**Background**

A facade inspection company builds its own field equipment. Its crews look for hollow render by tapping from rope access or a lift, which is slow and puts people at height. It needs a robot that climbs a hanging rope, taps the wall, listens for hollow places and reports them to an operator on the ground.

**Goals**

- Cover a strip at least 800 mm wide in each pass, with taps no more than 350 mm apart across and 150 mm apart in height.
- Climb at 5 m/min or faster on facades up to 60 m high.
- Tap properly where the render lies up to 5 mm behind the general plane of the wall.
- Locate each finding within 50 mm, and send sound and video to the operator.
- Work for an hour on one charge, at a mean draw of 170 W.

**Constraints**

- The site supplies a 6 mm braided polyester rope with a roof anchor, a stop disc near the top and a 3 kg tail weight. The rope may be wet. The weather is dry and calm, and the ground below is fenced off.
- Crews already carry 22.2 V lithium packs. Changing the pack and threading the rope must need no tools.
- One person carries the robot: 10 kg at most. Ready to work, it fits within 1,150 x 800 x 500 mm.
- Whatever stands out from it survives a 50 N knock.
- One button stops all exposed motion. With the power off, the robot stays where it hangs.
- Volume is 30 a year. It is a mid-priced tool: cost matters, but a lost day on site matters more.
- The maker has a general workshop and the usual outside suppliers for castings, mouldings, printed parts, sheet metal, machining, welding, springs, heat treatment, coatings and electronics.

# The design

**What the wall and the rope ask**

With taps no more than 350 mm apart, three striking points span only 700 mm. An 800 mm strip therefore needs four. I put them 300 mm apart, which gives 900 mm between the outer heads and a robot about 1,010 mm wide.

I aim for 8 kg. Adding up the pieces gives nearer 9.1 kg, so I size the rope drive for 89 N. The rope carries that weight, but it hangs free of the wall, so something must also press the robot inward.

Suction cups would have to seal on rough render and step their way up. Two propellers push without touching the wall, so I take them and ask how much they must push. With all four wheels held on the wall, I estimate 37 N. If the body leans 8 degrees and only the lower wheels touch, I estimate 10.6 N. Two 240 mm discs have 0.09 m² of area, and the ideal power is T x √(T/2ρA): 480 W for 37 N and 74 W for 10.6 N. Only the second fits a 170 W budget, so the robot leans. A tilt sensor on the control board trims the propellers to hold that lean.

**Holding a wet rope**

A drum is the obvious winch. But 60 m of 6 mm rope on a 60 mm core 90 mm wide builds up to about 185 mm, and the full drum needs nearly three times the torque of the bare core. A traction sheave lets the rope run through, so the height of the building no longer matters.

The sheave has a 60 mm pitch diameter. At 30 rpm it climbs π x 0.06 x 30 = 5.65 m/min. Lifting takes 89 N x 0.03 m = 2.7 N m, and the worm gear motor is rated at 8 N m. The controller trips at 4 N m. The motor's spring-applied brake shuts whenever the current is cut.

Grip is the harder part. Two guide pulleys give the rope 234 degrees of wrap. In a round groove at a wet friction of 0.1, wrap, pinch and tail weight together would hold under 30 N, and the robot would slide. A 30 degree wedge groove raises the effective friction to 0.1/sin 15° = 0.39. A sprung roller pinches the rope near the end of the wrap with 42 N x 58/27, about 90 N. That alone holds about 140 N, and the tail weight adds about 110 N.

The groove is smooth, because a slipping rope must not be cut. The sheave is nickel-plated 42CrMo4, keyed straight onto the 12 mm motor shaft, so there is no second shaft to align. One 8 mm milled plate carries motor, pulleys, lever and separator on four standoffs. Its pilot and holes are cut in one set-up.

The rope runs through acetal tubes into a closed chamber, which keeps its water away from the electronics. To thread it, the operator takes off a hatch held by two thumb screws and opens the roller with a thumb. A Hall sensor beside the second pulley shows slip, and a plunger switch on the roof meets the site's stop disc.

**Four hammers from one motor**

Four solenoids with a 15 mm stroke would need four drivers and a long harness. Instead one 8 mm shaft turns at 48 rpm and carries four lugs 72 degrees apart. The hammers strike singly, and the fifth beat is a pause, so an index sensor can tell which one made the sound. In one turn, 1.24 s, the robot climbs 117 mm.

Each lug lifts a hammer against a torsion spring and lets it drop. I estimate 0.055 N m at the shaft, and the motor is rated at 0.28 N m. Behind the hook the lug is cut back 4.2 mm. The levers are 36 mm to the lug and 80 mm to the head, so the head can travel 4.2 x 80/36 = 9.3 mm from its parked place. It parks 1.5 mm off the wall, which leaves nearly 8 mm beyond the wall's plane for low render. A loose weight on the head's neck lands just after it and stops a second bounce.

The rockers swing on a carrier tube of 7075, 10 mm across with a 1.5 mm wall. A 50 N knock at its end gives 50 x 349 = 17.5 N m at the worst screw seat, where the section modulus is about 62 mm³. That is 280 MPa, well under the yield of 7075-T6, about 500 MPa. Drilled seats for cone-point screws place and clock every anchor and collar on this tube, so the springs' preload needs no adjustment on assembly.

**Body, beams and leads**

The body is a tray folded from 2 mm 5052, with folded ends and a flat front panel. At 30 a year, laser and brake need no tooling. The fan runs on after a stop, 2.5 mm behind the front panel's face, where a finger could reach it through wide openings. Its grille is therefore cut as 4 mm slots. Awkward shapes (yellow cover, hood, rope shroud, rockers) are printed in PA12, which needs no tooling either. Flat bar plates are cut by laser, and small fittings are milled or turned. Tubes are sawn and, where they have holes, drilled in jigs.

Two 12 mm tubular beams hang from the body's sides and carry the lower axle and the hammer bar. They are quenched and tempered 25CrMo4 with a zinc flake coating, because a knock at the bar's end could bend beams of 7075. A removable 8 mm rod sets them at 26, 21, 16 or 9 degrees to the body. The bar itself swings 25 degrees either way and is clamped by M6 bolts.

The hammer motor's lead has to cross both hinges. Its plug hangs under the body, and a free loop runs from there to a tie on the carrier tube, so the loop takes both motions.

I buy the motors, speed controllers, computer, radio, camera, wheels and a two-antenna satellite receiver. The control board is our own. Its stop circuit opens two relays in series and shuts the brake.

**Putting it together and opening it again**

Axle blocks and beams go on the tray first. The rope drive is built aside and bolted in whole, followed by the electronics deck, the end panels and the cross tube with its motors. The hammer bar is also built aside, then hung on the beams. The propellers go on last. For a new battery only the yellow cover comes off, by two thumb screws, because the plug sits beside the pack.

**Against the brief**

- Strip and taps: met, at 900 mm wide, 300 mm across and 117 mm up.
- Speed and height: met at the pack's nominal voltage. The 24 V motor gives 5.65 m/min at its rated 30 rpm, and about 5.2 m/min at 22.2 V. By the same sum it falls short below 21.2 V, late in a charge, so a faster gearing has to be worked out. The drive sets no limit on rope length.
- Low render: the hammers reach nearly 8 mm. A degree of lean moves the heads about 3.4 mm, so how well the propellers hold the lean is to be tested.
- Locating within 50 mm, and hearing a hollow over propellers and fan: to be tested.
- Sound and video: camera, microphone and radio are in the model. Whether the link carries from 60 m up is to be tested.
- An hour's work: mean draw missed, the hour to be tested. 222 Wh/170 W = 1.3 h, but at their rated 0.1 N m and 7,000 rpm the two propellers alone take 147 W at their shafts. At 10.6 N and 80% efficiency they still draw 147 x (10.6/12)^1.5/0.8 = 153 W, electronics, fan and brake add 26 W, and climbing at least 89 N x 5.2 m/min = 7.7 W, so the mean draw exceeds 170 W. Larger, slower propellers have to be worked out.
- Wet rope: met by calculation, about 250 N against 89 N. To be tested with a dirty rope.
- Mass: met by estimate as modelled, about 9.1 kg, of which 0.2 kg is the price of steel beams. Whether guards, larger propellers and slack-rope switch stay within the 0.9 kg left is to be checked.
- Size: met as modelled, about 1,010 x 710 x 440 mm with the propellers upright. Larger propellers and their guards have 90 mm left in height, which is to be checked.
- 50 N knock: met by calculation for the bar's tube and the beams, even if the body is held fast. The nearer beam then takes 122 N x 346 mm = 42 N m at an open rod hole, about 550 MPa. That is above the yield of 7075-T6, but the beams' 25CrMo4 yields at about 700 MPa. The microphone's 7075 stalk takes 50 N x 109 mm on 20 mm³, about 270 MPa; masts, propeller tube and axles take less. Glued joints and printed mast feet are to be tested. Hanging free, the robot swings away. How much load is left then, whether the bar's clamps slip, whether the mesh guards keep the knock off the propeller blades, and whether the whip antennas bear it, is to be tested.
- Stop and hold: within arm's reach the button cuts every exposed drive, but the propellers coast, and for how long has to be measured. Only the small fan is still driven, behind slots too narrow for a finger. The brake must hold 2.7 N m at the sheave; its torque has to be specified before the motor is ordered. The button is on the robot's side, so higher up the stop has to go through radio and controller, which is to be tested.
- No tools for pack and rope: met, with thumb screws, straps and a plug. Whether the crews' own packs match the modelled 165 x 65 x 56 mm and its plug with two signal pins must be asked of the company.
- Cost: not costed. Parts and labour at 30 a year have to be priced.
- Lost days on site: not shown. Wear of sheave, roller and hammers has to be tested, and spares chosen from it.

I accept some weak spots, but not those that can hurt someone. The propellers give about 12 N by my estimate, against 10.6 N needed, so a gust can lift the robot off the wall. They have no guards. Both need mesh guards, and their thrust must be measured behind the mesh. The fan's grille lets rain in, which limits the robot to dry weather. Going down, the hammer heads meet a ledge first, so the operator must stop above it. A slack-rope switch must halt the descent there, or the robot may slip off and drop into the slack. There is no eye for a second line, so the fence below is part of the safety: nobody may be inside it while the robot hangs out of reach.

The model that follows has no propeller guards, slack-rope switch, larger propellers or faster gearing yet. All four hold up its release: the first two keep people safe, and the other two keep the brief.

design.py (build123d, millimetres) builds the pieces and their assembly, and ends with product, the parts list, where each made piece names the folder of its shop programs. Its other words: bodies: what moves as one, the first standing still; joins: how the copies of a body hold; joints: a tree, each at 0 in the pose drawn; holds_by: the pair that keeps a setting, or hand, or load; stops: copies that meet at the end of a range; couples: gears, screws, belts and cables; followers: pushed along until they touch; springs: their two ends; cables: drawn only; order: each copy with the way it comes from, and how far; show: about six seconds of the product at work; stands: false if it is held, hung or bolted down; mounted: what a wall, door or bench holds; comes_out: pulls right out; yearly: how many are made in a year; spec: the ratings, loads, sizes and flows of such a product; drives: what moves each axis; tools: tool points with their payload. Part 1 of 4:

FILE: design.py
"""Rope-climbing facade robot: it taps the render with four hammers and listens for hollow places."""
import math

from build123d import *


# ---- Attitude. The wall is y = 0; the body's frame starts at the top edge of its outer face.
BODY_Y, BODY_Z, BODY_TILT = -225.5, 850, 8
BEAM_ANGLE = 26  # between the beams and the body
BEAM_FOLD = 25
BAR_SWING = 25  # each way; with all four wheels on the wall the bar is set to 22
CLIMB, DESCENT, ROPE_END = 450, 200, 40  # the stretch of rope that is drawn; the site's roof anchor, 40 stop disc and tail weight lie far beyond

# ---- Threads: clearance holes and pitches
CLEAR = {2.5: 2.9, 3: 3.4, 4: 4.5, 5: 5.5, 6: 6.6}
PITCH = {2.5: 0.45, 3: 0.5, 4: 0.7, 5: 0.8, 6: 1}
COUNTERSINK = 6.8  # for an M3 ISO 10642 head
BOLT_HOLE = 3.1  # a close hole for an M3 cross bolt
SLIP = 0.1  # a drilled hole over the tube or bar that slides into it
TAPPING_PILOT = 2.3  # for 2.9 screws in nylon
LEAD_IN, END_CHAMFER = 0.3, 0.5  # at seats and collars; at the ends of tubes and shafts and the mouths of their sockets
PRESS, DOWEL_PRESS = 0.01, 0.02  # off the seats of bearings and dowels
PUSH, PILOT = 0.02, 0.04  # off a ground shaft that is pushed through its bearings, and off a spigot

# ---- Ball bearings: bore, outside, width, inner ring's outside
B626, B688, B686 = (6, 19, 6, 10.2), (8, 16, 5, 10.6), (6, 13, 5, 8.2)

# ---- Shell
WIDTH, HEIGHT, DEPTH = 240, 390, 88
SHEET, BEND_R = 2, 2
SIDE, BACK = WIDTH / 2, DEPTH - SHEET
SEAM = 196  # from the top to the yellow cover
SEAM_GAP, PANEL_GAP = 0.8, 0.4  # between printed and cut pieces, and between cut and folded ones
RAIL_W, RAIL_D = 8, 10  # corner rails
RAIL_X, RAIL_Y, RAIL_L = SIDE - SHEET - RAIL_W / 2, SHEET + RAIL_D / 2, HEIGHT - 2 * SHEET
RAIL_SCREWS_Z = (-45, -195, -335)
RAIL_END_THREAD = 7
PANEL_SCREW_Z = -95
END_FLANGE, END_SCREW_X, END_SCREW_Z = 17, 70, 11
CLINCH_HOLE, GROMMET_HOLE, CAMERA_SLOT = 4.2, 12, (18, 10)  # the slot passes a USB plug
VENTS, VENT_L, VENT_W, VENT_PITCH, VENT_X, VENT_Z = 5, 50, 4, 10, 55, -165  # air outlets in the back
FAN, FAN_T, FAN_PITCH, FAN_FLANGE, FAN_BORE, FAN_HUB, FAN_Z = 80, 15, 71.5, 4, 76.4, 35, -47  # 80 mm fan frame
GRILLE_D, GRILLE_ROWS, GRILLE_SLOT, GRILLE_BAR, GRILLE_RIB = 74, 5, 4, 2, 4  # rows above and below the middle one; no finger passes the slots
COVER_H, COVER_RISE, COVER_WALL, COVER_EDGE = HEIGHT - SEAM, 29, 3, 2
COVER_BEVEL_SIDE, COVER_BEVEL_TOP, COVER_BEVEL_LOW = 23, 26, 21
GROOVE_PITCH, GROOVE_L, GROOVE_W, GROOVE_DEPTH, GROOVE_Z = 20, 60, 4.5, 1.5, -295
SCOOP_L, SCOOP_W = 32, 7
COVER_SCREW_X, COVER_SCREW_Y = 74, 8
NOTCH_X, NOTCH_Z, NOTCH_R = 110, -373, 24
HOOD_W, HOOD_D, HOOD_H, HOOD_WALL, HOOD_SCREW_X, HOOD_SCREW_Y = 96, 42, 24, 2, 40, 9
CAMERA, CAMERA_Y, CAMERA_SCREW_X, CAMERA_BASELINE, CAMERA_PLUG_X = (88, 17, 20), 33, 30, 60, 15
GAUGE, GAUGE_DEPTH, GAUGE_Y, GAUGE_Z = (26, 62), 11, 58, -326  # its cut-out
SWITCH_Y, SWITCH_Z = 52, -225
STOP_HOLE, STOP_Y, STOP_Z, STOP_TRAVEL = 12.2, 39, -339, 2.5
END_SWITCH, END_SWITCH_D, END_SWITCH_L, END_TRAVEL = (14, 57), 8, 16, 8  # beside the rope, behind the hood

# ---- Main switch: a 31 x 25 snap-in rocker
SWITCH_L = 31  # rim length, in front of the panel
SWITCH_W = 25  # rim width
SWITCH_RIM = 2.2  # rim thickness
SWITCH_CUT_L = 28.5  # cut-out length
SWITCH_CUT_W = 22  # cut-out width
SWITCH_PANEL_MIN = 0.8  # thinnest panel
SWITCH_PANEL_MAX = 3  # thickest panel
SWITCH_DEPTH = 17  # body depth behind the panel's front, without the tabs
SWITCH_TILT = 8  # tilt of the rocker to either side
SWITCH_TAB_W = 6.3  # width of the push-on tabs
SWITCH_TAB_L = 9  # length of the tabs
SWITCH_TABS = [[0, 0], [10, 0]]  # tabs' places, x and y

# ---- Antennas and microphone
MAST_X, MAST_Z, MAST_SPLAY, MAST_D, MAST_WALL, MAST_L, MAST_START = 104, -375, 6, 7, 1.5, 114, 8  # its bore passes the pod's MMCX plug
FOOT_T, FOOT_H, FOOT_D, FOOT_SCREWS_Z = 8, 24, 15, (-355, -367)
SEAT_D, SEAT_T, SEAT_SOCKET_D, SEAT_SOCKET_L, POD_PCD = 26, 3, 10, 9, 19
POD_D, POD_H = 36, 36
WHIP_Y, WHIP_Z, WHIP_KNEE, WHIP_L, WHIP_SWIVEL = 56, -276, 38, 128, {-1: 18, 1: 46}
SMA, SMA_HOLE = 6.35, 6.5  # SMA bulkhead, 1/4-36
MIC_X, MIC_Y, MIC_Z, MIC_D = 19, 24, -509, 48
STALK_D, STALK_WALL, STALK_L = 6, 1.5, 116
BOND = 0.05  # a glued socket over its tube
FLANGE_D, FLANGE_T, FLANGE_SCREW_X = 25, 3, 9.5  # rope buckles and stalk foot
STALK_FLANGE_T, STALK_FOOT_H, STALK_FOOT_D = 4, 16, 10
STALK_TOP = SHEET + STALK_FLANGE_T - HEIGHT

# ---- Rope drive. Its frame starts on the sheave's axis, inside the back; z points at the cover.
ROPE_D, ROPE_H = 6, 18
ROPE_Y = BACK - ROPE_H
SHEAVE_X, SHEAVE_Z = -72, -241
SHEAVE_PITCH_D, SHEAVE_D, SHEAVE_ROOT_D, SHEAVE_W, SHEAVE_WEDGE, SHEAVE_MOUTH, SHEAVE_HUB_D, SHEAVE_L = 60, 68, 48, 12, 30, 0.6, 22, 20
SHEAVE_H = ROPE_H - SHEAVE_W / 2
CHAMBER_H, BASE_T = 30, 8  # the rope's chamber lies between the back and the drive's plate
MOTOR_H = CHAMBER_H + BASE_T
POSTS, POST_AF, POST_EDGE = [(-22, -53), (130, -53), (102, 37), (-34, 37)], 8, 10.5
MOTOR_SQUARE, MOTOR_PILOT, MOTOR_SHOULDER_D, MOTOR_SHAFT_D = 36, 28, 15, 12
MOTOR_SHAFT_L = MOTOR_H - SHEAVE_H - 0.5
GEARBOX, GEARBOX_AT, CAN_D, CAN_AT = (70, 66, 40), (9, -7), 42, (44, -19, -23)  # in the motor's own frame
HUB_BORE = MOTOR_SHAFT_D + 2 * PRESS
KEY, KEY_L, KEY_DEPTH, KEY_HUB_DEPTH = 4, 16, 2.5, 1.8  # DIN 6885
PULLEY_PITCH_D, PULLEY_D, PULLEY_W, PULLEY_GROOVE_R, PULLEY_LIP_D, PULLEY_SPACER = 32, 38, 11, 3.2, 15, 10
CIRCLIP_GROOVE, CIRCLIP_SLOT, CIRCLIP_LAND = 20, 1.1, 2.4  # DIN 472, 19 x 1
PULLEY_SEAT = CIRCLIP_LAND + CIRCLIP_SLOT + B626[2]
PULLEYS = [(-SHEAVE_X - PULLEY_PITCH_D / 2, s * 23) for s in (1, -1)]
MAGNET, PULLEY_MAGNETS, PULLEY_MAGNET_R = (3, 2), 2, 13
MAGNET_POCKET = (MAGNET[0] + SLIP, MAGNET[1])
SENSOR_AT, SENSOR_D, SENSOR_L, SENSOR_GAP = (PULLEYS[1][0] + PULLEY_MAGNET_R, PULLEYS[1][1]), 6, 20, 1  # counts the second pulley's turns
SEPARATOR_X, SEPARATOR_L, SEPARATOR_W, SEPARATOR_BLADE, SEPARATOR_SCREWS = 35.5, 12, 7, 2, (3, 9)
SEPARATOR_H = CHAMBER_H - ROPE_H + SEPARATOR_BLADE / 2
LEVER_PIVOT, ROLLER_ANGLE, LEVER_RANGE = (31, -48), 275, (-6, 17)  # from pressing a thin rope to open
LEVER_T, LEVER_HUB, LEVER_NOSE, LEVER_HALF, LEVER_SEAT, LEVER_BEND, LEVER_TONGUE = 8, 7.5, 5, 4, 58, 70, (6.4, 6)
LEVER_RELIEF, LEVER_RELIEF_DEPTH, LEVER_BUSH, LEVER_SHIM, LEVER_WASHER = (14, 48), 2.5, (6, 8, 8), 0.5, 1.2
PIVOT_L, ROLLER_STUD = 10, 8  # the shoulder that the lever turns on, and the thread of the roller's screw
LEVER_H = CHAMBER_H - LEVER_SHIM - LEVER_T
THUMB_AT, THUMB_PIN, THUMB_DIP, STOP_SLOT = (80, 8), (6, 24), 2.5, 7  # the pin's far end runs in the plate's slot
PINCH_WIRE, PINCH_D, PINCH_COILS, PINCH_FREE, PINCH_FITTED = 1.6, 16, 12, 72, 46  # 1.6 N/mm: 42 N, which is 88 N at the roller
PINCH_X, PINCH_Y, PINCH_H = LEVER_PIVOT[0] + LEVER_SEAT, LEVER_PIVOT[1] + LEVER_HALF, LEVER_H + LEVER_T / 2
BASE_POCKET = 4
CHAMBER = [(0, 0, 42), (3, -49, 12), (110, -49, 12), (110, 4, 12), (76, 32, 12)]  # its inner wall runs round these circles
SHROUD_WALL, SHROUD_FLANGE, WINDOW_RIM, HATCH_SEAT = 2.5, 2, 5, 2
HATCH_SCREWS, HATCH_BOSS, KEEPER = [(30, 32), (104, 6)], (9, 8), (10, 5, 22)
DRAIN_AT, DRAIN_D = (40, -57), 8
BUCKLE_BORE, BUCKLE_SPIGOT, BUCKLE_SPIGOT_L, BUCKLE_D, BUCKLE_H, BUCKLE_FLARE = 7.5, 9.6, 8, 13, 9, 2
GUIDE_D, GUIDE_WALL, GUIDE_SOCKET_D, GUIDE_SOCKET_L, GUIDE_ENDS = 13, 1.5, 17, 6, (46.5, -63.5)  # where the two tubes seat on the shroud
ENTRY_L, GUIDE_L = -SHEET - 0.5 - SHEAVE_Z - GUIDE_ENDS[0], HEIGHT - SHEET - 0.5 + SHEAVE_Z + GUIDE_ENDS[1]

# ---- Battery and electronics
BATTERY, BATTERY_Z = (165, 65, 56), -340.5
CRADLE_T, CRADLE_RIM, CRADLE_LEG_X, CRADLE_SCREW_Y = 3, 10, 62, 22
STRAP_X, STRAP_W, STRAP_T = 35, 20, 1.2
INLET_AT, INLET, INLET_EARS, INLET_EAR_T = (8, -48), (22, 12, 16), 30, 2.5  # the battery's socket, on the drive's plate
DECK_W, DECK_H, DECK_T, DECK_Z, DECK_STAND = 210, 168, 3, -104, 25
DECK_SCREWS = [(x, y) for x in (-98, 98) for y in (-77, 77)]
BOARD_W, BOARD_H, BOARD_T, BOARD_AT, BOARD_STAND = 126, 96, 1.6, (-30, -32), 8
BOARD_HOLES = [(x, y) for x in (-59, 59) for y in (-44, 44)]
FUSE_AT, FUSE_PEG = (-31, -38), 2.4  # the blade fuse's holder
PLUGS = {"battery": (-51, -30), "hammer power": (55, -12), "rope power": (55, 2), "right power": (55, 16), "left power": (55, 30),
         "gauge": (-53, -14), "thermistor": (-53, -3), "switch": (-36, -14), "stop": (-23, -4), "index": (-10, -4), "travel": (4, -4), "brake": (17, -4), "encoder": (31, -4),
         "hammer signal": (32, 8), "rope signal": (32, 19), "computer": (-45, 41), "fan": (-32, 41), "converter": (-20, 41), "end": (-8, 41), "left signal": (8, 41), "right signal": (21, 41)}
SWITCH_PINS = (-5, 5)  # the outer ways of the switch's five-way JST XH header
COMPUTER_AT, COMPUTER_STAND = (-58, 50), 6
COMPUTER_HOLES = [(x, y) for x in (-29, 29) for y in (-24.5, 24.5)]  # single-board computer, 58 x 49
SOCKETS_X, SOCKETS_PITCH, SOCKETS_H, HEADER_Y = 52.5, 18, 10, 24.5  # the computer's USB sockets and its header
USB_A, USB_C = ((12, 4.5, 12), (16, 8, 24)), ((8.3, 2.5, 6.5), (12, 6.5, 18))  # a plug's shell and its grip
SMA_L, MMCX = 18, ((2.4, 3), (3.5, 9))  # coaxial plugs: the MMCX has a nose and a body
EAR = 4  # from a module's case to its screws
SMALL_MODULE, LARGE_MODULE = (40, 22, 11), (46, 40, 16)
MODULES = {"left": (68, 70, SMALL_MODULE), "right": (68, 45, SMALL_MODULE), "converter": (68, 20, SMALL_MODULE), "rope": (68, -16, LARGE_MODULE), "hammer": (68, -54, SMALL_MODULE)}
SHELF_W, SHELF_H, SHELF_AT, SHELF_STAND = 130, 58, (113, -34), 15  # on the drive's plate, under the yellow cover
SHELF_SCREWS = [(x, y) for x in (-59, 5) for y in (-25, 25)]
SHELF_MODULES = {"radio": (-33, 0, LARGE_MODULE), "receiver": (32, 0, LARGE_MODULE)}
COAX_SOCKETS, DATA_SOCKET = [(-14, 11), (14, 11)], (0, -12)  # in the lids of both

# ---- Propeller units
PROP_X, PROP_D, PROP_PITCH, PROP_HUB, PROP_TURN = 280, 240, 127, 7, {-1: 40, 1: 58}
CROSS_D, CROSS_WALL, CROSS_Y = 10, 1.5, 23
CROSS_Z = -SHEET - CROSS_D / 2
SADDLE_X, SADDLE_L, SADDLE_W, SADDLE_H, SADDLE_SCREW, SADDLE_GAP = 75, 26, 12, 13, 9, 0.5
SADDLE_TOP, SADDLE_DOWEL = CROSS_D / 2 - SADDLE_GAP, (3, 6)  # the dowel sets the tube's place and the propellers' aim
MOUNT_D, MOUNT_T, MOUNT_SLEEVE, MOUNT_NEAR, MOUNT_FAR, MOUNT_SOCKET, MOUNT_SCREW = 30, 5, 14, 15.5, 36, 16, 28
MOUNT_AXIS = MOUNT_SLEEVE / 2 - MOUNT_T  # the tube's axis above the motor's seat
CROSS_L = 2 * (PROP_X - MOUNT_FAR + MOUNT_SOCKET)
OUTRUNNER_D, OUTRUNNER_H, OUTRUNNER_OPENING = 27.9, 25, 7
OUTRUNNER_HOLES = [(8, 0), (-8, 0), (0, 9.5), (0, -9.5)]  # 16 x 19 motor cross
LEAD_HOLE_X, LEAD_HOLE_Y, PROP_LEAD_D = 100, 38, 3.2
HAMMER_LEAD_X, HAMMER_LEAD_Y = 80, 66
PLUG_Y, PLUG_DROP, PLUG_L = 90, 75, 20  # the hammer leads' plug hangs under the body, above the path of the folding bar

# ---- Beams, axles and wheels
HINGE_Y, HINGE_Z, HINGE_PLATE_T, HINGE_PLATE_W, HINGE_PLATE_H, HINGE_SCREWS = 74, -68, 6, 12, 30, (14, 24)
BEAM_X, BEAM_SPAN, BEAM_D, BEAM_WALL = 130, 392, 12, 1.5
FITTING_W, FITTING_H = 15.8, 16
EYE_L, EYE_SHOULDER, EYE_SOCKET, EYE_SCREW, EYE_BUSH = 34, 10, 20, 25, (6, 8, 10)
HINGE_PIN_HOLE, HINGE_PIN_L, THICK_WASHER = EYE_BUSH[0] + SLIP, 20, (5.3, 15, 2)  # the shoulder passes eye, plate and tray
BEAM_START = EYE_L - EYE_SOCKET
ROD_D, ROD_L, ROD_OFFSET, ROD_CLAMP_HALF, ROD_CLAMP_SCREW, ROD_CLAMP_L = 8, 284, 11.5, 8, 14, 20
ROD_CHAMFER, ROD_MOUTH = 1.5, 1  # together they catch a rod that droops 2.5
ROD_ANGLES = [BEAM_ANGLE, 21, 16, 9]  # a row of holes; in the last, the clamp folds in between the main switch and the whip
ROD_STATIONS = [(DEPTH + ROD_D / 2 - HINGE_Y + ROD_OFFSET * math.cos(math.radians(a))) / math.sin(math.radians(a)) for a in ROD_ANGLES]
AXLE_D, AXLE_L, AXLE_LIP_D = B686[0], 384, 10.5
UPPER_AXLE_Z, BLOCK_HEIGHT, BLOCK_X, BLOCK_T, BLOCK_HALF, BLOCK_R, BLOCK_SCREW, BLOCK_SCREW_X = -38, 12, 104, 14, 17, 9.5, 12, 110
BLOCK_THREAD, LOWER_AXLE_AT, LOWER_AXLE_OFFSET, CARRIER_HALF = 7, 344, 24, 10
WHEEL_X, WHEEL_D, WHEEL_W, RIM_D, HUB_L, HUB_HEX = 198, 65, 26, 52, 18, 12  # 12 mm hexagon and M4 screw
HUB_SCREW, HUB_SCREW_DIP, HUB_SCREW_L = 3, 2, 5  # from the hub's inner end; its tip stands in a hole in the axle
AXLE_COLLAR = (AXLE_D, 12, 6, 8, 0.5)  # bore, outside, length, nose and its length

WORM_BOX_L = 46  # gearbox length
WORM_BOX_W = 32  # gearbox width
WORM_BOX_H = 25  # gearbox height
WORM_END = 14.5  # from the shaft to the gearbox's far end
WORM_MOTOR = 24.4  # motor diameter
WORM_MOTOR_L = 31  # motor length
WORM_SHAFT = 6  # output shaft's diameter
WORM_OUT = 14  # shaft beyond the mounting face
WORM_FLAT = 5.5  # shaft across its flat
WORM_FLAT_L = 11  # length of the flat
WORM_BACK = 0  # shaft beyond the other side (0 = one shaft end)
WORM_BOSS = 10  # diameter of the bush round the shaft
WORM_BOSS_H = 0.8  # height of that bush
WORM_HX = 33  # fixing holes, along the gearbox
WORM_HY = 18  # fixing holes, across
WORM_SCREW = 3  # fixing thread, metric coarse
WORM_DEEP = 5  # depth of the thread
HAMMER_MOTOR_HOLES = [(WORM_END - WORM_BOX_L / 2 + s * WORM_HX / 2, k * WORM_HY / 2) for s in (1, -1) for k in (-1, 1)]  # up and across

# ---- Hammer bar. Its frame starts on the carrier tube's axis.
HAMMER_PITCH = 300
HAMMERS_X = [HAMMER_PITCH * (k - 1.5) for k in range(4)]
BAR_HINGE, STRIKER = (-19, 63), (-17, 36)
END_X, PLATE_T, PLATE_FRONT, PLATE_BACK, PLATE_LOW, PLATE_TOP, PLATE_CORNER, PLATE_HOLE = 480, 4, -33, 14, -11, 57, 4, 16
HANGER_X = BEAM_X - FITTING_W / 2
TUBE_D, TUBE_WALL = 10, 1.5
DIMPLE_D, DIMPLE_MOUTH, CONE_TIP, CONE_SCREW_L = 1.6, 2.6, 0.75, 4  # seats for ISO 4027 cone points, which place and clock all that sits on the tube
STRIKER_D, STRIKER_END = B688[0], END_X + PLATE_T - WORM_OUT - 0.5
HOUSING_D, HOUSING_BOSS, HOUSING_T, HOUSING_EAR_T, HOUSING_SCREW, HOUSING_EAR_R, HOUSING_LIP_D, HOUSING_SPIGOT = 21, 20, 6, 4.5, 14.5, 4, 13, 2.5
ANCHOR_D, ANCHOR_T, ANCHOR_EAR, ANCHOR_EAR_R, ANCHOR_ON_PLATE = 16, 6, 11.5, 3.5, 45
TUBE_COLLAR, SHAFT_COLLAR = (TUBE_D, 16, 6, 0, 0), (STRIKER_D, 15, 7, 10.4, 0.5)
COUPLING_D, COUPLING_L, COUPLING_STEP, COUPLING_BORE, COUPLING_PIN, COUPLING_SCREW = 16, 20, 11, WORM_SHAFT + 0.05, 5, 15.5
COUPLING_X = END_X - 1 - COUPLING_L
INDEX_SCREW, INDEX_T = (-4, 25), 6.5
LUG_BASE, LUG_REST, LUG_TIP, LUG_W = 5.3, 9.5, 15.5, 8  # radii: the head 8 beyond the wall's plane, parked 1.5 short of it, and lifted 13 more
LUG_FLANK, LUG_DWELL, LUG_HOOK, LUG_GULLET, LUG_CORNER, LUG_PIN, LUG_PIN_L = 58, 15, 0.9, 1.6, 1.5, 2.5, 16
LUG_PHASES = [78 + 72 * k for k in range(4)]  # the fifth beat is a pause, in which all four stand parked
LEAF_T, LEAF_W = 0.6, 12
LEAF_Y = STRIKER[0] + LUG_REST
ROCKER_FACE, ROCKER_HUB, ROCKER_PLAY, ROCKER_TOP, ROCKER_TAIL = LEAF_Y + LEAF_T, 7.5, 0.4, 21, -45
FIRST_SCREWS, SECOND_SCREWS, LEAF_END = (8, 14), (-12, -22), 4.5  # the holes lie clear of where the plates bend over the rocker's ends
HEAD_Z, HEAD_D, HEAD_L, NECK_D, NECK_L, NECK_R, HEAD_THREAD = -80, 16, 27, 8, 11, 0.8, 8.5
WEIGHT_D, WEIGHT_L, WEIGHT_BORE, WEIGHT_CHAMFER = 21, 10, 8.2, 1
HAMMER_LIFT, HAMMER_FOLLOW = 10, 7
BOOT_WALL, BOOT_GRIP, BOOT_L = 1, 5, 14  # over the hammer motor's tags
WIRE, COIL_R, COIL_PITCH, COILS, SPRING_LEGS, SPRING_TURN, SPRING_PRELOAD = 1.2, 6.3, 1.5, 4, (14, 11), -50, 45
PEG_D, PEG_L, PEG_REACH = 4, 4, 11
SPRING_X = LEAF_W / 2 + WIRE
ANCHOR_X = SPRING_X + COILS * COIL_PITCH + 0.9
TIE_BASE, TIE_RISE = 12.5, 5  # self-adhesive tie mounts
ANCHOR_TURN = SPRING_TURN + math.degrees(math.acos((COIL_R + WIRE / 2 + 1.5) / ANCHOR_EAR))

X, Y, Z = Vector(1, 0, 0), Vector(0, 1, 0), Vector(0, 0, 1)
SIDES = (-1, 1)
UP = (Align.CENTER, Align.CENTER, Align.MIN)
DOWN = (Align.CENTER, Align.CENTER, Align.MAX)


def polar(radius, degrees):
    return Vector(radius * math.cos(math.radians(degrees)), radius * math.sin(math.radians(degrees)))


def at(frame, point, z=Z, x=None, y=None):
    """A place in a frame: its origin, its z axis, and its x or y axis."""
    across = x if x is not None else y.cross(z) if y is not None else (Y if abs(z.X) > 0.9 else X - z * z.X)
    return frame * Location(Plane(point, across, z))


def bore(point, way, d, depth, cone=False):
    """Cuts a hole from a point along a way; a blind drilled one ends in the drill's point."""
    with Locations(at(Location(), point, way)):
        Cylinder(d / 2, depth, align=UP, mode=Mode.SUBTRACT)
    if cone:
        with Locations(at(Location(), Vector(point) + way * depth, way)):
            Cone(d / 2, 0, 0.3 * d, align=UP, mode=Mode.SUBTRACT)


def countersink(point, way, d, width):
    """A 90 degree lead-in at the mouth of a hole."""
    with Locations(at(Location(), point, way)):
        Cone(d / 2 + width, 0, d / 2 + width, align=UP, mode=Mode.SUBTRACT)


def rims(part, radius, *heights):
    """The round edges of that radius at those heights."""
    return [e for e in part.edges().filter_by(GeomType.CIRCLE) if abs(e.radius - radius) < 1e-4 and any(abs(e.arc_center.Z - h) < 1e-4 for h in heights)]


def bearing_seat(part, sizes, mouth, way, depth=None):
    """An N7 seat on the z axis, with its lead-in."""
    bore((0, 0, mouth), way, sizes[1] - PRESS, depth or sizes[2])
    chamfer(rims(part, (sizes[1] - PRESS) / 2, mouth), LEAD_IN)


def tapped(point, way, d, depth):
    """A blind thread, drilled three pitches deeper."""
    bore(point, way, d, depth)
    bore(point, way, d - PITCH[d], depth + 3 * PITCH[d], cone=True)


def turned(*points):
    """A solid of revolution about z, from its half section."""
    with BuildPart() as piece:
        with BuildSketch(Plane.XZ):
            Polygon(*points, align=None)
        revolve()
    return piece.part


def belted(*circles):
    """The outline that a belt takes round circles (x, y, radius), listed anticlockwise."""
    runs = []
    for (x0, y0, r0), (x1, y1, r1) in zip(circles, circles[1:] + circles[:1]):
        normal = math.degrees(math.atan2(y1 - y0, x1 - x0) - math.acos((r0 - r1) / math.hypot(x1 - x0, y1 - y0)))
        runs.append((Vector(x0, y0) + polar(r0, normal), Vector(x1, y1) + polar(r1, normal), normal))
    with BuildSketch(mode=Mode.PRIVATE) as outline:
        with BuildLine():
            for (start, end, normal), (following, _, _) in zip(runs, runs[1:] + runs[:1]):
                Line(start, end)
                if (following - end).length > 1e-6:
                    TangentArc(end, following, tangent=polar(1, normal + 90))
        make_face()
    return outline.sketch_local


# ---- Frames
BODY = Location((0, BODY_Y, BODY_Z), (-BODY_TILT, 0, 0))
BEAMS = BODY * Location((0, HINGE_Y, HINGE_Z), (BEAM_ANGLE, 0, 0))
BEAM_LEAN = BEAM_ANGLE - BODY_TILT
BAR = BEAMS * Location((0, 0, -BEAM_SPAN), (-BEAM_LEAN, 0, 0)) * Location((0, -BAR_HINGE[0], -BAR_HINGE[1]))
DRIVE = at(BODY, (SHEAVE_X, BACK, SHEAVE_Z), -Y)
DECK = at(BODY, (0, BACK - DECK_STAND - DECK_T, DECK_Z), -Y)
BOARD = DECK * Location((*BOARD_AT, BOARD_STAND))
COMPUTER = DECK * Location((*COMPUTER_AT, COMPUTER_STAND))
SHELF = DRIVE * Location((*SHELF_AT, MOTOR_H + SHELF_STAND + DECK_T))
LEVER = DRIVE * Location((*LEVER_PIVOT, LEVER_H))
FRONT = at(BODY, (0, SHEET, 0), -Y)  # the shell's open face: x across, y up, z outward
CRADLE = at(BODY, (0, BATTERY[2], BATTERY_Z), -Y)
FAN_AT = at(BODY, (0, SHEET + FAN_T, FAN_Z), -Y)
MODULE_AT = {name: at(plate, (x, y, 0)) for plate, modules in ((DECK, MODULES), (SHELF, SHELF_MODULES)) for name, (x, y, _) in modules.items()}
MOUNT = {s: at(BODY, (s * PROP_X, CROSS_Y - MOUNT_AXIS, CROSS_Z), Y, x=s * X) for s in SIDES}
MAST = {s: FRONT * Location((s * MAST_X, MAST_Z, 0), (0, s * MAST_SPLAY, 0)) for s in SIDES}
WHIP = {s: at(BODY * Location((s * SIDE, WHIP_Y, WHIP_Z), (-WHIP_SWIVEL[s], 0, 0)), (0, 0, 0), s * X, x=-Z) for s in SIDES}
UPPER_AXLE = BODY * Location((0, DEPTH + BLOCK_HEIGHT, UPPER_AXLE_Z))
LOWER_AXLE = BEAMS * Location((0, LOWER_AXLE_OFFSET, -LOWER_AXLE_AT))
AXLES = ((UPPER_AXLE, BLOCK_X + BLOCK_T), (LOWER_AXLE, BEAM_X + FITTING_W / 2))  # each with its bearings' outer faces
ROD = BEAMS * Location((0, -ROD_OFFSET, -ROD_STATIONS[0]))
SHAFT = BAR * Location((0, *STRIKER))
HAMMER = [at(BAR, (x, 0, 0), X) for x in HAMMERS_X]
PLATES = ((-1, END_X), (-1, HANGER_X), (1, HANGER_X), (1, END_X))  # side and inner face, from left to right
ROPE_TOP = (BODY * Location((0, ROPE_Y, BUCKLE_H))).position + Z * (CLIMB + ROPE_END)
ROPE_TAIL = Vector(0, (BODY * Location((0, ROPE_Y, -HEIGHT - BUCKLE_H))).position.Y, ROPE_END)


# ---- Shell
def chamber(grow):
    """The outline of the rope's chamber, in the drive's frame, so much outside its inner wall."""
    return belted(*[(x, y, r + grow) for x, y, r in CHAMBER])


def make_tray():
    """Back and both sides, folded from one sheet."""
    window = chamber(-WINDOW_RIM)
    with BuildPart() as tray:
        with BuildSketch():
            with Locations((0, DEPTH)):
                RectangleRounded(WIDTH, 2 * DEPTH, BEND_R + SHEET, align=(Align.CENTER, Align.MAX))
            with Locations((0, BACK)):
                RectangleRounded(WIDTH - 2 * SHEET, 2 * DEPTH, BEND_R, align=(Align.CENTER, Align.MAX), mode=Mode.SUBTRACT)
            with Locations((0, SHEET)):
                Rectangle(WIDTH, 2 * DEPTH, align=(Align.CENTER, Align.MAX), mode=Mode.SUBTRACT)
        extrude(amount=-HEIGHT)
        with BuildSketch(Plane.YZ):  # through both sides
            with Locations(*[(RAIL_Y, z) for z in RAIL_SCREWS_Z]):
                Circle(CLEAR[3] / 2)
            with Locations(*[(HINGE_Y, HINGE_Z + z) for z in HINGE_SCREWS]):
                Circle(CLEAR[4] / 2)
            for y, z, d in ((HINGE_Y, HINGE_Z, EYE_BUSH[0] + PANEL_GAP), (CROSS_Y, CROSS_Z, CROSS_D + 2 * PANEL_GAP), (WHIP_Y, WHIP_Z, SMA_HOLE)):
                with Locations((y, z)):
                    Circle(d / 2)
        extrude(amount=SIDE, both=True, mode=Mode.SUBTRACT)
        with BuildSketch(Plane.YZ):  # left: the battery gauge
            with Locations((GAUGE_Y, GAUGE_Z)):
                Rectangle(*GAUGE)
        extrude(amount=-SIDE, mode=Mode.SUBTRACT)
        with BuildSketch(Plane.YZ):  # right: main switch and stop button
            with Locations((SWITCH_Y, SWITCH_Z)):
                Rectangle(SWITCH_CUT_L + 0.2, SWITCH_CUT_W)
            with Locations((STOP_Y, STOP_Z)):
                Circle(STOP_HOLE / 2)
        extrude(amount=SIDE, mode=Mode.SUBTRACT)
        with BuildSketch(Plane.XZ.offset(-DEPTH)):  # the back
            with Locations(*[(s * END_SCREW_X, z) for s in SIDES for z in (-END_SCREW_Z, END_SCREW_Z - HEIGHT)],
                           *[(s * BLOCK_SCREW_X, UPPER_AXLE_Z + k * BLOCK_SCREW) for s in SIDES for k in SIDES],
                           *[(s * CRADLE_LEG_X, BATTERY_Z + k * CRADLE_SCREW_Y) for s in SIDES for k in SIDES],
                           *[(x, DECK_Z + y) for x, y in DECK_SCREWS]):
                Circle(CLEAR[3] / 2)
            with Locations((SHEAVE_X, SHEAVE_Z)):
                add(window)  # the rope is laid in through it
                with Locations(DRAIN_AT):
                    Circle(DRAIN_D / 2)
                with Locations(*POSTS):
                    Circle(CLEAR[5] / 2)
            with Locations((-VENT_X, VENT_Z), (VENT_X, VENT_Z)):
                with GridLocations(0, VENT_PITCH, 1, VENTS):
                    SlotOverall(VENT_L, VENT_W)
        extrude(amount=SHEET, mode=Mode.SUBTRACT)
    return tray.part


def end_panel(holes, slots=()):
    """An end of the shell with its flange to the back; the outer face is z = 0. holes: (x, y, diameter); slots: (x, y, length, width)."""
    wide, narrow = SIDE - SHEET - PANEL_GAP, SIDE - SHEET - BEND_R - 0.5
    bend = BACK - SHEET - BEND_R
    with BuildPart() as panel:
        with BuildSketch(Plane.YZ):
            with Locations((BACK, 0)):
                RectangleRounded(2 * DEPTH, 4 * END_FLANGE, BEND_R + SHEET, align=(Align.MAX, Align.MAX))
                with Locations((-SHEET, -SHEET)):
                    RectangleRounded(2 * DEPTH, 4 * END_FLANGE, BEND_R, align=(Align.MAX, Align.MAX), mode=Mode.SUBTRACT)
                Rectangle(BACK - SHEET, END_FLANGE, align=(Align.MAX, Align.MAX), mode=Mode.INTERSECT)
        extrude(amount=wide, both=True)
        with BuildSketch():  # the flange clears the tray's bends
            Polygon((wide, bend - 6), (wide, DEPTH), (narrow, DEPTH), (narrow, bend - 2), align=None)
            mirror(about=Plane.YZ)
        extrude(amount=-END_FLANGE, mode=Mode.SUBTRACT)
        with BuildSketch():
            for x, y, d in [*holes, (0, ROPE_Y, BUCKLE_SPIGOT + PANEL_GAP), *[(s * FLANGE_SCREW_X, ROPE_Y, CLEAR[3]) for s in SIDES], *[(s * RAIL_X, RAIL_Y, CLEAR[3]) for s in SIDES]]:
                with Locations((x, y)):
                    Circle(d / 2)
            for x, y, length, width in slots:
                with Locations((x, y)):
                    RectangleRounded(length, width, 2)
        extrude(amount=-SHEET, mode=Mode.SUBTRACT)
        for s in SIDES:
            bore((s * END_SCREW_X, BACK, -END_SCREW_Z), -Y, CLINCH_HOLE, SHEET)
    return panel.part


def make_top_panel():
    screws = [(HOOD_SCREW_X, HOOD_SCREW_Y), (CAMERA_SCREW_X, CAMERA_Y), (SADDLE_X, CROSS_Y - SADDLE_SCREW), (SADDLE_X, CROSS_Y + SADDLE_SCREW)]
    return end_panel([(*END_SWITCH, END_SWITCH_D + 0.2), *[(s * LEAD_HOLE_X, LEAD_HOLE_Y, GROMMET_HOLE) for s in SIDES], *[(s * x, y, CLEAR[3]) for s in SIDES for x, y in screws]],
                     [(CAMERA_PLUG_X, CAMERA_Y, *CAMERA_SLOT)])


def make_bottom_panel():
    """It is fitted upside down, so its x runs against the body's."""
    return end_panel([(-HAMMER_LEAD_X, HAMMER_LEAD_Y, GROMMET_HOLE), (-MIC_X, MIC_Y, STALK_FOOT_D + PANEL_GAP),
                      *[(s * COVER_SCREW_X, COVER_SCREW_Y, CLEAR[3]) for s in SIDES], *[(s * FLANGE_SCREW_X - MIC_X, MIC_Y, CLEAR[3]) for s in SIDES]])


def make_corner_rail():
    with BuildPart() as rail:
        with Locations((0, 0, -SHEET)):
            Box(RAIL_W, RAIL_D, RAIL_L, align=DOWN)
        for z in RAIL_SCREWS_Z:
            bore((RAIL_W / 2, 0, z), -X, 3, RAIL_W)
        for z in (PANEL_SCREW_Z, *FOOT_SCREWS_Z):
            bore((0, -RAIL_D / 2, z), Y, 3, RAIL_D)
        for z, way in ((-SHEET, -Z), (SHEET - HEIGHT, Z)):
            tapped((0, 0, z), way, 3, RAIL_END_THREAD)
    return rail.part


def make_front_panel():
    with BuildSketch() as grille:  # rows of slots within a circle, on both sides of a rib
        for k in range(-GRILLE_ROWS, GRILLE_ROWS + 1):
            y = k * (GRILLE_SLOT + GRILLE_BAR)
            reach = math.sqrt((GRILLE_D / 2) ** 2 - (abs(y) + GRILLE_SLOT / 2) ** 2)
            with Locations(*[(s * (reach + GRILLE_RIB / 2) / 2, y) for s in SIDES]):
                SlotOverall(reach - GRILLE_RIB / 2, GRILLE_SLOT)
    with BuildPart() as panel:
        with BuildSketch():
            RectangleRounded(WIDTH, SEAM - SEAM_GAP, 1, align=(Align.CENTER, Align.MAX))
            with Locations((0, FAN_Z)):
                add(grille.sketch, mode=Mode.SUBTRACT)
                with GridLocations(FAN_PITCH, FAN_PITCH, 2, 2):
                    Circle(CLEAR[4] / 2, mode=Mode.SUBTRACT)
            with Locations(*[(s * RAIL_X, PANEL_SCREW_Z) for s in SIDES]):
                Circle(CLEAR[3] / 2, mode=Mode.SUBTRACT)
        extrude(amount=SHEET)
    return panel.part


def cover_form(inset):
    """The cover's bevelled form, less a wall of that thickness."""
    top, low, lean = -SEAM, -HEIGHT, 1.3 * inset
    with BuildPart() as form:
        for z, side, above, below in ((0, 0, 0, 0), (SHEET, 0, 0, 0), (COVER_RISE, COVER_BEVEL_SIDE, COVER_BEVEL_TOP, COVER_BEVEL_LOW)):
            with BuildSketch(Plane.XY.offset(z)):
                with Locations((0, (top - above + low + below) / 2)):
                    Rectangle(WIDTH - 2 * (side + lean), COVER_H - above - below - 2 * lean)
        loft(ruled=True)
        if inset:
            split(bisect_by=Plane.XY.offset(COVER_RISE - inset), keep=Keep.BOTTOM)
        else:
            fillet([e for e in form.edges() if e.center().Z > 2 * SHEET], COVER_EDGE)
        with Locations(*[(s * NOTCH_X, NOTCH_Z) for s in SIDES]):
            Cylinder(NOTCH_R + inset, 4 * COVER_RISE, mode=Mode.SUBTRACT)
    return max(form.solids(), key=lambda s: s.volume)


def make_cover():
    outside, inside = cover_form(0), cover_form(COVER_WALL)
    bevel = Vector(0, SHEET - COVER_RISE, COVER_BEVEL_LOW).normalized()
    with BuildPart() as cover:
        add(outside)
        add(inside, mode=Mode.SUBTRACT)
        with BuildSketch(Plane.XY.offset(COVER_RISE)):
            with Locations(*[(s * k * GROOVE_PITCH, GROOVE_Z) for s in SIDES for k in (1, 2, 3, 4)]):
                SlotOverall(GROOVE_L, GROOVE_W, rotation=90)
        extrude(amount=-GROOVE_DEPTH, mode=Mode.SUBTRACT)
        with BuildSketch(Plane((0, COVER_BEVEL_LOW / 2 - HEIGHT, (COVER_RISE + SHEET) / 2), X, bevel)):
            SlotOverall(SCOOP_L, SCOOP_W)
        extrude(amount=-GROOVE_DEPTH, mode=Mode.SUBTRACT)
        with BuildSketch(Plane.YZ):  # a tongue under the front panel
            Polygon((-SEAM - 7, -3), (-SEAM + 8, -3), (-SEAM + 8, -PANEL_GAP), (-SEAM - 0.5, -PANEL_GAP), (-SEAM - 0.5, SHEET), (-SEAM - 7, SHEET), align=None)
        extrude(amount=COVER_SCREW_X, both=True)
        with Locations(*[(s * COVER_SCREW_X, SHEET - HEIGHT, SHEET - COVER_SCREW_Y - 5) for s in SIDES]):  # tabs with inserts
            Box(10, 7, COVER_SCREW_Y + 6, align=(Align.CENTER, Align.MIN, Align.MIN))
        for s in SIDES:
            bore((s * COVER_SCREW_X, SHEET - HEIGHT, SHEET - COVER_SCREW_Y), Y, 4, 8)
    return cover.part


def make_camera_hood():
    with BuildPart() as hood:
        Box(HOOD_W, HOOD_D, HOOD_H, align=(Align.CENTER, Align.MIN, Align.MIN))
        fillet([e for e in hood.edges() if e.center().Z > 1], 1.5)
        with Locations((0, HOOD_WALL)):
            Box(HOOD_W - 2 * HOOD_WALL, HOOD_D - 2 * HOOD_WALL, HOOD_H - HOOD_WALL, align=(Align.CENTER, Align.MIN, Align.MIN), mode=Mode.SUBTRACT)
        for s in SIDES:
            with Locations((s * HOOD_SCREW_X, HOOD_SCREW_Y - SHEET)):
                Cylinder(3.5, HOOD_H - HOOD_WALL, align=UP)
            bore((s * HOOD_SCREW_X, HOOD_SCREW_Y - SHEET, 0), Z, TAPPING_PILOT, 10)
            bore((s * CAMERA_BASELINE / 2, HOOD_D, CAMERA[2] / 2), -Y, 14, HOOD_WALL)  # lens windows to the wall
    return hood.part


def mast_foot(side):
    """Fills the cover's corner notch and holds a mast; the coaxial lead comes out underneath."""
    axis = Location((side * MAST_X, MAST_Z, 0), (0, side * MAST_SPLAY, 0))
    with BuildPart() as foot:
        with BuildSketch():
            with Locations((side * NOTCH_X, NOTCH_Z)):
                Circle(NOTCH_R - SEAM_GAP)
            Rectangle(WIDTH, 2 * HEIGHT, mode=Mode.INTERSECT)
        extrude(amount=FOOT_T)
        with Locations(axis * Location((0, 0, 1.5))):
            Cylinder(FOOT_D / 2, FOOT_H - 1.5, align=UP)
        with Locations(axis * Location((0, 0, FOOT_H))):
            Cone(FOOT_D / 2, MAST_D / 2 + 1.5, 4, align=UP)
        with Locations(axis * Location((0, 0, MAST_START))):
            Cylinder(MAST_D / 2 + 0.1, FOOT_H, align=UP, mode=Mode.SUBTRACT)
            Cylinder(MAST_D / 2 - MAST_WALL, 3 * MAST_START, mode=Mode.SUBTRACT)
        for z in FOOT_SCREWS_Z:
            bore((side * RAIL_X, z, 0), Z, CLEAR[3], FOOT_T)
    return foot.part


def make_right_mast_foot():
    return mast_foot(1)


def make_left_mast_foot():
    right = make_right_mast_foot()
    with BuildPart() as foot:
        add(right)
        mirror(about=Plane.YZ, mode=Mode.REPLACE)
    return foot.part


def tube(d, wall, length, holes=(), ends=END_CHAMFER):
    """A length of tube, or of bar if wall is 0, about z and its own middle. holes: (z, angle, diameter), right through. ends: their chamfer."""
    with BuildPart() as piece:
        with BuildSketch():
            Circle(d / 2)
            if wall:
                Circle(d / 2 - wall, mode=Mode.SUBTRACT)
        extrude(amount=length / 2, both=True)
        if ends:
            chamfer(rims(piece, d / 2, -length / 2, length / 2), ends)
        for z, angle, size in holes:
            bore(polar(d, angle) + Z * z, -polar(1, angle), size, 2 * d)
    return piece.part


def make_mast():
    return tube(MAST_D, MAST_WALL, MAST_L)


def make_stalk():
    return tube(STALK_D, STALK_WALL, STALK_L)


def make_pod_seat():
    """The flange lies on z = 0; the mast goes into the socket above it."""
    with BuildPart() as seat:
        Cylinder(SEAT_D / 2, SEAT_T, align=UP)
        Cylinder(SEAT_SOCKET_D / 2, SEAT_T + SEAT_SOCKET_L, align=UP)
        bore((0, 0, SEAT_T), Z, MAST_D + BOND, SEAT_SOCKET_L)
        bore((0, 0, 0), Z, MAST_D - 2 * MAST_WALL, SEAT_T)
        with PolarLocations(POD_PCD / 2, 3):
            Hole(CLEAR[2.5] / 2)
    return seat.part


def make_stalk_foot():
    """The flange lies inside the bottom panel; the socket reaches down through it."""
    with BuildPart() as foot:
        Cylinder(FLANGE_D / 2, STALK_FLANGE_T, align=UP)
        Cylinder(STALK_FOOT_D / 2, STALK_FOOT_H, align=UP)
        Hole((STALK_D + BOND) / 2)
        with PolarLocations(FLANGE_SCREW_X, 2):
            Hole(1.5)
    return foot.part


# ---- Rope drive
def make_rope_buckle():
    """A flared eye; its flange lies on the panel at z = 0, and its spigot reaches into the rope's tube."""
    with BuildPart() as buckle:
        Cylinder(FLANGE_D / 2, FLANGE_T, align=UP)
        Cylinder(BUCKLE_D / 2, BUCKLE_H, align=UP)
        Cylinder(BUCKLE_SPIGOT / 2, BUCKLE_SPIGOT_L, align=DOWN)
        Hole(BUCKLE_BORE / 2)
        fillet(rims(buckle, BUCKLE_BORE / 2, BUCKLE_H), BUCKLE_FLARE)
        chamfer(rims(buckle, BUCKLE_SPIGOT / 2, -BUCKLE_SPIGOT_L) + rims(buckle, BUCKLE_BORE / 2, -BUCKLE_SPIGOT_L), LEAD_IN)
        with PolarLocations(FLANGE_SCREW_X, 2):
            Hole(1.5)
    return buckle.part


def make_entry_tube():
    """Leads the rope past the deck, from the upper buckle to the chamber."""
    return tube(GUIDE_D, GUIDE_WALL, ENTRY_L, ends=0)


def make_guide_tube():
    return tube(GUIDE_D, GUIDE_WALL, GUIDE_L, ends=0)


def base_outline():
    """Round the four posts and the shroud."""
    posts, walls = [(x, y, POST_EDGE) for x, y in POSTS], [(x, y, r + SHROUD_WALL) for x, y, r in CHAMBER]
    return belted(*posts[:2], walls[3], *posts[2:], walls[0])


MOTOR_SCREWS = [(s * MOTOR_SQUARE / 2, k * MOTOR_SQUARE / 2) for s in SIDES for k in SIDES]
INLET_SCREWS = [(INLET_AT[0] + s * INLET_EARS / 2, INLET_AT[1]) for s in SIDES]
BASE_THREADS = {3: [*[(SEPARATOR_X + x, 0) for x in SEPARATOR_SCREWS], *[(SHELF_AT[0] + x, SHELF_AT[1] + y) for x, y in SHELF_SCREWS], *INLET_SCREWS],
                5: [*PULLEYS, LEVER_PIVOT], SENSOR_D: [SENSOR_AT]}
ROLLER_AT = polar((SHEAVE_PITCH_D + ROPE_D + B626[1]) / 2, ROLLER_ANGLE) - Vector(LEVER_PIVOT)  # on the lever

def make_drive_bottom_plate():
    """Carries the whole drive: rope, sheave and lever lie under z = 0, and the motor stands on top."""
    outline = base_outline()
    reach, bearing = math.hypot(*THUMB_AT), math.degrees(math.atan2(THUMB_AT[1], THUMB_AT[0]))
    play = math.degrees((STOP_SLOT - THUMB_PIN[0]) / 2 / reach)
    with BuildPart() as plate:
        extrude(outline, amount=BASE_T, dir=Z)
        Hole(MOTOR_PILOT / 2)
        countersink((0, 0, BASE_T), -Z, MOTOR_PILOT, END_CHAMFER)
        with Locations(*POSTS, *MOTOR_SCREWS):
            Hole(CLEAR[5] / 2)
        for d, places in BASE_THREADS.items():
            with Locations(*places):
                Hole(d / 2)
        with BuildSketch():
            with Locations((PINCH_X, PINCH_Y + PINCH_FITTED / 2)):
                RectangleRounded(PINCH_D + 1, PINCH_FITTED + 22, 5.5)  # room for the spring
            with BuildLine(mode=Mode.PRIVATE):
                sweep_of_pin = CenterArc(LEVER_PIVOT, reach, bearing + LEVER_RANGE[0] + play, LEVER_RANGE[1] - LEVER_RANGE[0] - 2 * play)
            SlotArc(sweep_of_pin, STOP_SLOT)  # its ends are the lever's stops
        extrude(amount=BASE_POCKET, mode=Mode.SUBTRACT)
    return plate.part


def wedge_half_width(radius):
    """Half the width of the sheave's groove, in which the rope seats on the pitch circle."""
    flank = math.radians(SHEAVE_WEDGE / 2)
    return (radius - SHEAVE_PITCH_D / 2 + ROPE_D / 2 / math.sin(flank)) * math.tan(flank)


def make_sheave():
    """A smooth wedge groove, with no edge that could cut a slipping rope; the hub seats on the motor shaft's shoulder."""
    rim, root, mid, hole, hub = SHEAVE_D / 2, SHEAVE_ROOT_D / 2, SHEAVE_W / 2, HUB_BORE / 2, SHEAVE_HUB_D / 2
    flank = [(rim, wedge_half_width(rim - SHEAVE_MOUTH) + SHEAVE_MOUTH), (rim - SHEAVE_MOUTH, wedge_half_width(rim - SHEAVE_MOUTH)), (root, wedge_half_width(root))]
    blank = turned((hole, 0), (rim, 0), *[(r, mid - w) for r, w in flank], *[(r, mid + w) for r, w in reversed(flank)], (rim, SHEAVE_W), (hub, SHEAVE_W), (hub, SHEAVE_L), (hole, SHEAVE_L))
    with BuildPart() as sheave:
        add(blank)
        countersink((0, 0, SHEAVE_L), -Z, HUB_BORE, END_CHAMFER)
        with BuildSketch():
            Rectangle(MOTOR_SHAFT_D / 2 + KEY_HUB_DEPTH, KEY, align=(Align.MIN, Align.CENTER))
        extrude(amount=SHEAVE_L, mode=Mode.SUBTRACT)
    return sheave.part


def make_pinch_lever():
    """Turns about z. The spring sits over the tongue and presses the roller onto the rope; a thumb on the pin opens it."""
    nose, tail = belted((ROLLER_AT.X, ROLLER_AT.Y, LEVER_NOSE), (0, 0, LEVER_HUB)), belted((LEVER_BEND, 0, LEVER_HALF), (*THUMB_AT, THUMB_PIN[0] / 2 + 2.5))
    with BuildPart() as lever:
        with BuildSketch() as outline:
            add([nose, tail])
            Rectangle(LEVER_BEND, 2 * LEVER_HALF, align=(Align.MIN, Align.CENTER))
            with Locations((LEVER_SEAT, 0)):
                RectangleRounded(LEVER_TONGUE[0], LEVER_HALF + LEVER_TONGUE[1], 2, align=(Align.CENTER, Align.MIN))
            fillet([v for v in outline.vertices() if abs(abs(v.Y) - LEVER_HALF) < 1e-6 and 0 < v.X < LEVER_BEND - 0.1], 1.6)
        extrude(amount=LEVER_T)
        with Locations((LEVER_RELIEF[0], 0)):  # passes under the second pulley
            Box(LEVER_RELIEF[1] - LEVER_RELIEF[0], 4 * LEVER_HALF, LEVER_RELIEF_DEPTH, align=(Align.MIN, Align.CENTER, Align.MIN), mode=Mode.SUBTRACT)
        for place, d in (((0, 0), LEVER_BUSH[1]), (THUMB_AT, THUMB_PIN[0] - DOWEL_PRESS)):
            bore(place, Z, d, LEVER_T)
            countersink(place, Z, d, LEAD_IN)
        bore(ROLLER_AT, Z, 5, LEVER_T)
    return lever.part


def make_rope_shroud():
    """Walls the wet rope off from the electronics: it is bonded to the drive's plate, and its rim, z = 0, lies against the back."""
    outer, inner, opening, base = chamber(SHROUD_WALL), chamber(0), chamber(-WINDOW_RIM - HATCH_SEAT), base_outline()
    seat, low = PINCH_Y + PINCH_FITTED, PINCH_H - PINCH_D / 2 - SHROUD_WALL
    with BuildPart() as shroud:
        extrude(outer, amount=CHAMBER_H, dir=Z)
        with BuildSketch(Plane.XY.offset(CHAMBER_H)):
            add(base)
            with Locations(*POSTS):
                Circle(0.6 * POST_AF, mode=Mode.SUBTRACT)
        extrude(amount=-SHROUD_FLANGE)
        for y, out in zip(GUIDE_ENDS, (Y, -Y)):
            with Locations(at(Location(), Vector(-SHEAVE_X, y, ROPE_H) + out * GUIDE_SOCKET_L, out)):
                Cylinder(GUIDE_SOCKET_D / 2, 2 * GUIDE_SOCKET_L, align=DOWN)
        with BuildSketch(Plane.XY.offset(SHROUD_FLANGE)):
            add(inner)
        extrude(amount=CHAMBER_H, mode=Mode.SUBTRACT)
        with BuildSketch():
            add(opening)
            with Locations(DRAIN_AT):
                Circle(DRAIN_D / 2 - PANEL_GAP)
        extrude(amount=SHROUD_FLANGE, mode=Mode.SUBTRACT)
        for y, out in zip(GUIDE_ENDS, (Y, -Y)):
            mouth = Vector(-SHEAVE_X, y, ROPE_H) + out * GUIDE_SOCKET_L
            bore(mouth, -out, GUIDE_D + 0.3, GUIDE_SOCKET_L)
            bore(mouth, -out, GUIDE_D - 2 * GUIDE_WALL, 2 * GUIDE_SOCKET_L)
            countersink(mouth, -out, GUIDE_D + 0.3, END_CHAMFER)
        with BuildSketch(Plane.XY.offset(PINCH_H - 1.5)):  # a web across the corner backs the spring's cup
            with Locations((PINCH_X - PINCH_D / 2 - SHROUD_WALL, seat)):
                Rectangle(WIDTH, HEIGHT, align=(Align.MIN, Align.MIN))
            add(inner, mode=Mode.INTERSECT)
        extrude(amount=3)
        with Locations((PINCH_X, seat, low)):
            Box(PINCH_D + 2 * SHROUD_WALL, 2 * LEVER_HALF, CHAMBER_H - low, align=UP)
        with BuildSketch(Plane.XZ.offset(-seat)):
            with Locations((PINCH_X, PINCH_H + PINCH_D / 2)):
                SlotCenterToCenter(PINCH_D, PINCH_D + 0.6, rotation=90)
        extrude(amount=LEVER_HALF, mode=Mode.SUBTRACT)
        for (x, y), high in zip(HATCH_SCREWS, (HATCH_BOSS[1], PINCH_H)):
            with Locations((x, y)):
                Cylinder(HATCH_BOSS[0] / 2, high, align=UP)
        with BuildSketch():  # ties the upper boss to the wall
            with Locations(HATCH_SCREWS[0]):
                Rectangle(3, HEIGHT, align=(Align.CENTER, Align.MIN))
            add(inner, mode=Mode.INTERSECT)
        extrude(amount=HATCH_BOSS[1])
        for place in HATCH_SCREWS:
            bore(place, Z, 4, HATCH_BOSS[1] - 2)
    return shroud.part


def make_rope_hatch():
    """Flush in the back, where the support rod may lie; the rib stands between the pulleys and keeps a slack rope in both."""
    lid, lip, hollow = (chamber(-WINDOW_RIM - PANEL_GAP - inset) for inset in (0, HATCH_SEAT, HATCH_SEAT + 2))
    with BuildPart() as hatch:
        extrude(lid, amount=SHEET, dir=-Z)
        with BuildSketch():
            add(lip)
            add(hollow, mode=Mode.SUBTRACT)
            with Locations(*HATCH_SCREWS):
                Circle(HATCH_BOSS[0] / 2 + 1, mode=Mode.SUBTRACT)
        extrude(amount=3)
        with BuildSketch():
            with Locations((PULLEYS[0][0], 0)):
                SlotOverall(*KEEPER[:2])
        extrude(amount=KEEPER[2])
        chamfer(hatch.edges().group_by(Axis.Z)[-1], 1)
        with Locations(*HATCH_SCREWS):
            Hole(CLEAR[3] / 2)
    return hatch.part


MAGNET_PLACES = [polar(PULLEY_MAGNET_R, 360 * k / PULLEY_MAGNETS) for k in range(PULLEY_MAGNETS)]


def make_guide_pulley():
    """The face with the circlip and the magnets' pockets is z = 0; only the second pulley gets its magnets."""
    with BuildPart() as pulley:
        with BuildSketch(Plane.XZ):
            Rectangle(PULLEY_D / 2, PULLEY_W, align=(Align.MIN, Align.MIN))
            with Locations((PULLEY_D / 2, PULLEY_W / 2)):
                SlotOverall(PULLEY_D - PULLEY_PITCH_D + ROPE_D, 2 * PULLEY_GROOVE_R, mode=Mode.SUBTRACT)
        revolve()
        Hole(PULLEY_LIP_D / 2)
        bearing_seat(pulley, B626, 0, Z, PULLEY_SEAT)
        bore((0, 0, CIRCLIP_LAND), Z, CIRCLIP_GROOVE, CIRCLIP_SLOT)
        for place in MAGNET_PLACES:
            bore(place, Z, *MAGNET_POCKET, cone=True)
    return pulley.part


def make_rope_separator():
    """Drawn from the side: its blade reaches down the sheave's groove and peels the rope out."""
    top, reach = SEPARATOR_H, SHEAVE_ROOT_D / 2 + 0.6 - SEPARATOR_X
    with BuildPart() as separator:
        with BuildSketch() as outline:
            Polygon((0, 0), (SEPARATOR_L, 0), (SEPARATOR_L, top), (reach, top), (reach, top - SEPARATOR_BLADE), (0, top - SEPARATOR_BLADE), align=None)
            fillet(outline.vertices().sort_by_distance((0, top - SEPARATOR_BLADE))[0], 1.6)
        extrude(amount=SEPARATOR_W)
        for x in SEPARATOR_SCREWS:
            bore((x, 0, SEPARATOR_W / 2), Y, CLEAR[3], top)
    return separator.part


def make_battery_cradle():
    """The battery lies on z = 0; under the shelf are two legs."""
    length, width, floor = BATTERY[0] + 1, BATTERY[1], BATTERY[2] - BACK
    with BuildPart() as cradle:
        Box(length + 2 * CRADLE_T, width, CRADLE_T, align=DOWN)
        with GridLocations(length + CRADLE_T, 0, 2, 1):
            Box(CRADLE_T, width, CRADLE_RIM, align=UP)
        with GridLocations(2 * CRADLE_LEG_X, 0, 2, 1):
            Box(3, 2 * CRADLE_SCREW_Y, -floor, align=DOWN)
        with GridLocations(2 * CRADLE_LEG_X, 2 * CRADLE_SCREW_Y, 2, 2):
            Cylinder(4, -floor, align=DOWN)
        for s in SIDES:
            for k in SIDES:
                bore((s * CRADLE_LEG_X, k * CRADLE_SCREW_Y, floor), Z, TAPPING_PILOT, 10)
    return cradle.part


def ear_threads(modules):
    return [(x + s * (size[0] / 2 + EAR), y, 3) for x, y, size in modules.values() for s in SIDES]


DECK_THREADS = [*[(BOARD_AT[0] + x, BOARD_AT[1] + y, 3) for x, y in BOARD_HOLES], *[(COMPUTER_AT[0] + x, COMPUTER_AT[1] + y, 2.5) for x, y in COMPUTER_HOLES], *ear_threads(MODULES)]
SHELF_THREADS = ear_threads(SHELF_MODULES)


def carrier_plate(width, height, screws, threads):
    """A plate for electronic units, which stand on z = 0."""
    with BuildPart() as plate:
        with BuildSketch():
            RectangleRounded(width, height, 4)
            with Locations(*screws):
                Circle(CLEAR[3] / 2, mode=Mode.SUBTRACT)
            for x, y, d in threads:
                with Locations((x, y)):
                    Circle(d / 2, mode=Mode.SUBTRACT)
        extrude(amount=-DECK_T)
    return plate.part


def make_deck():
    return carrier_plate(DECK_W, DECK_H, DECK_SCREWS, DECK_THREADS)


def make_radio_shelf():
    return carrier_plate(SHELF_W, SHELF_H, SHELF_SCREWS, SHELF_THREADS)


def make_control_board():
    with BuildPart() as board:
        with BuildSketch():
            Rectangle(BOARD_W, BOARD_H)
            with Locations(*BOARD_HOLES):
                Circle(1.6, mode=Mode.SUBTRACT)
            with Locations(FUSE_AT):
                Circle(FUSE_PEG / 2, mode=Mode.SUBTRACT)
        extrude(amount=BOARD_T)
    return board.part


# ---- Propeller units
CROSS_HOLES = [(s * (PROP_X - MOUNT_SCREW), 0, BOLT_HOLE) for s in SIDES]


def make_cross_tube():
    blank = tube(CROSS_D, CROSS_WALL, CROSS_L, CROSS_HOLES)
    with BuildPart() as piece:
        add(blank)
        for s in SIDES:
            bore((0, -CROSS_D / 2, s * SADDLE_X), Y, SADDLE_DOWEL[0] + SLIP, CROSS_D / 2)
    return piece.part
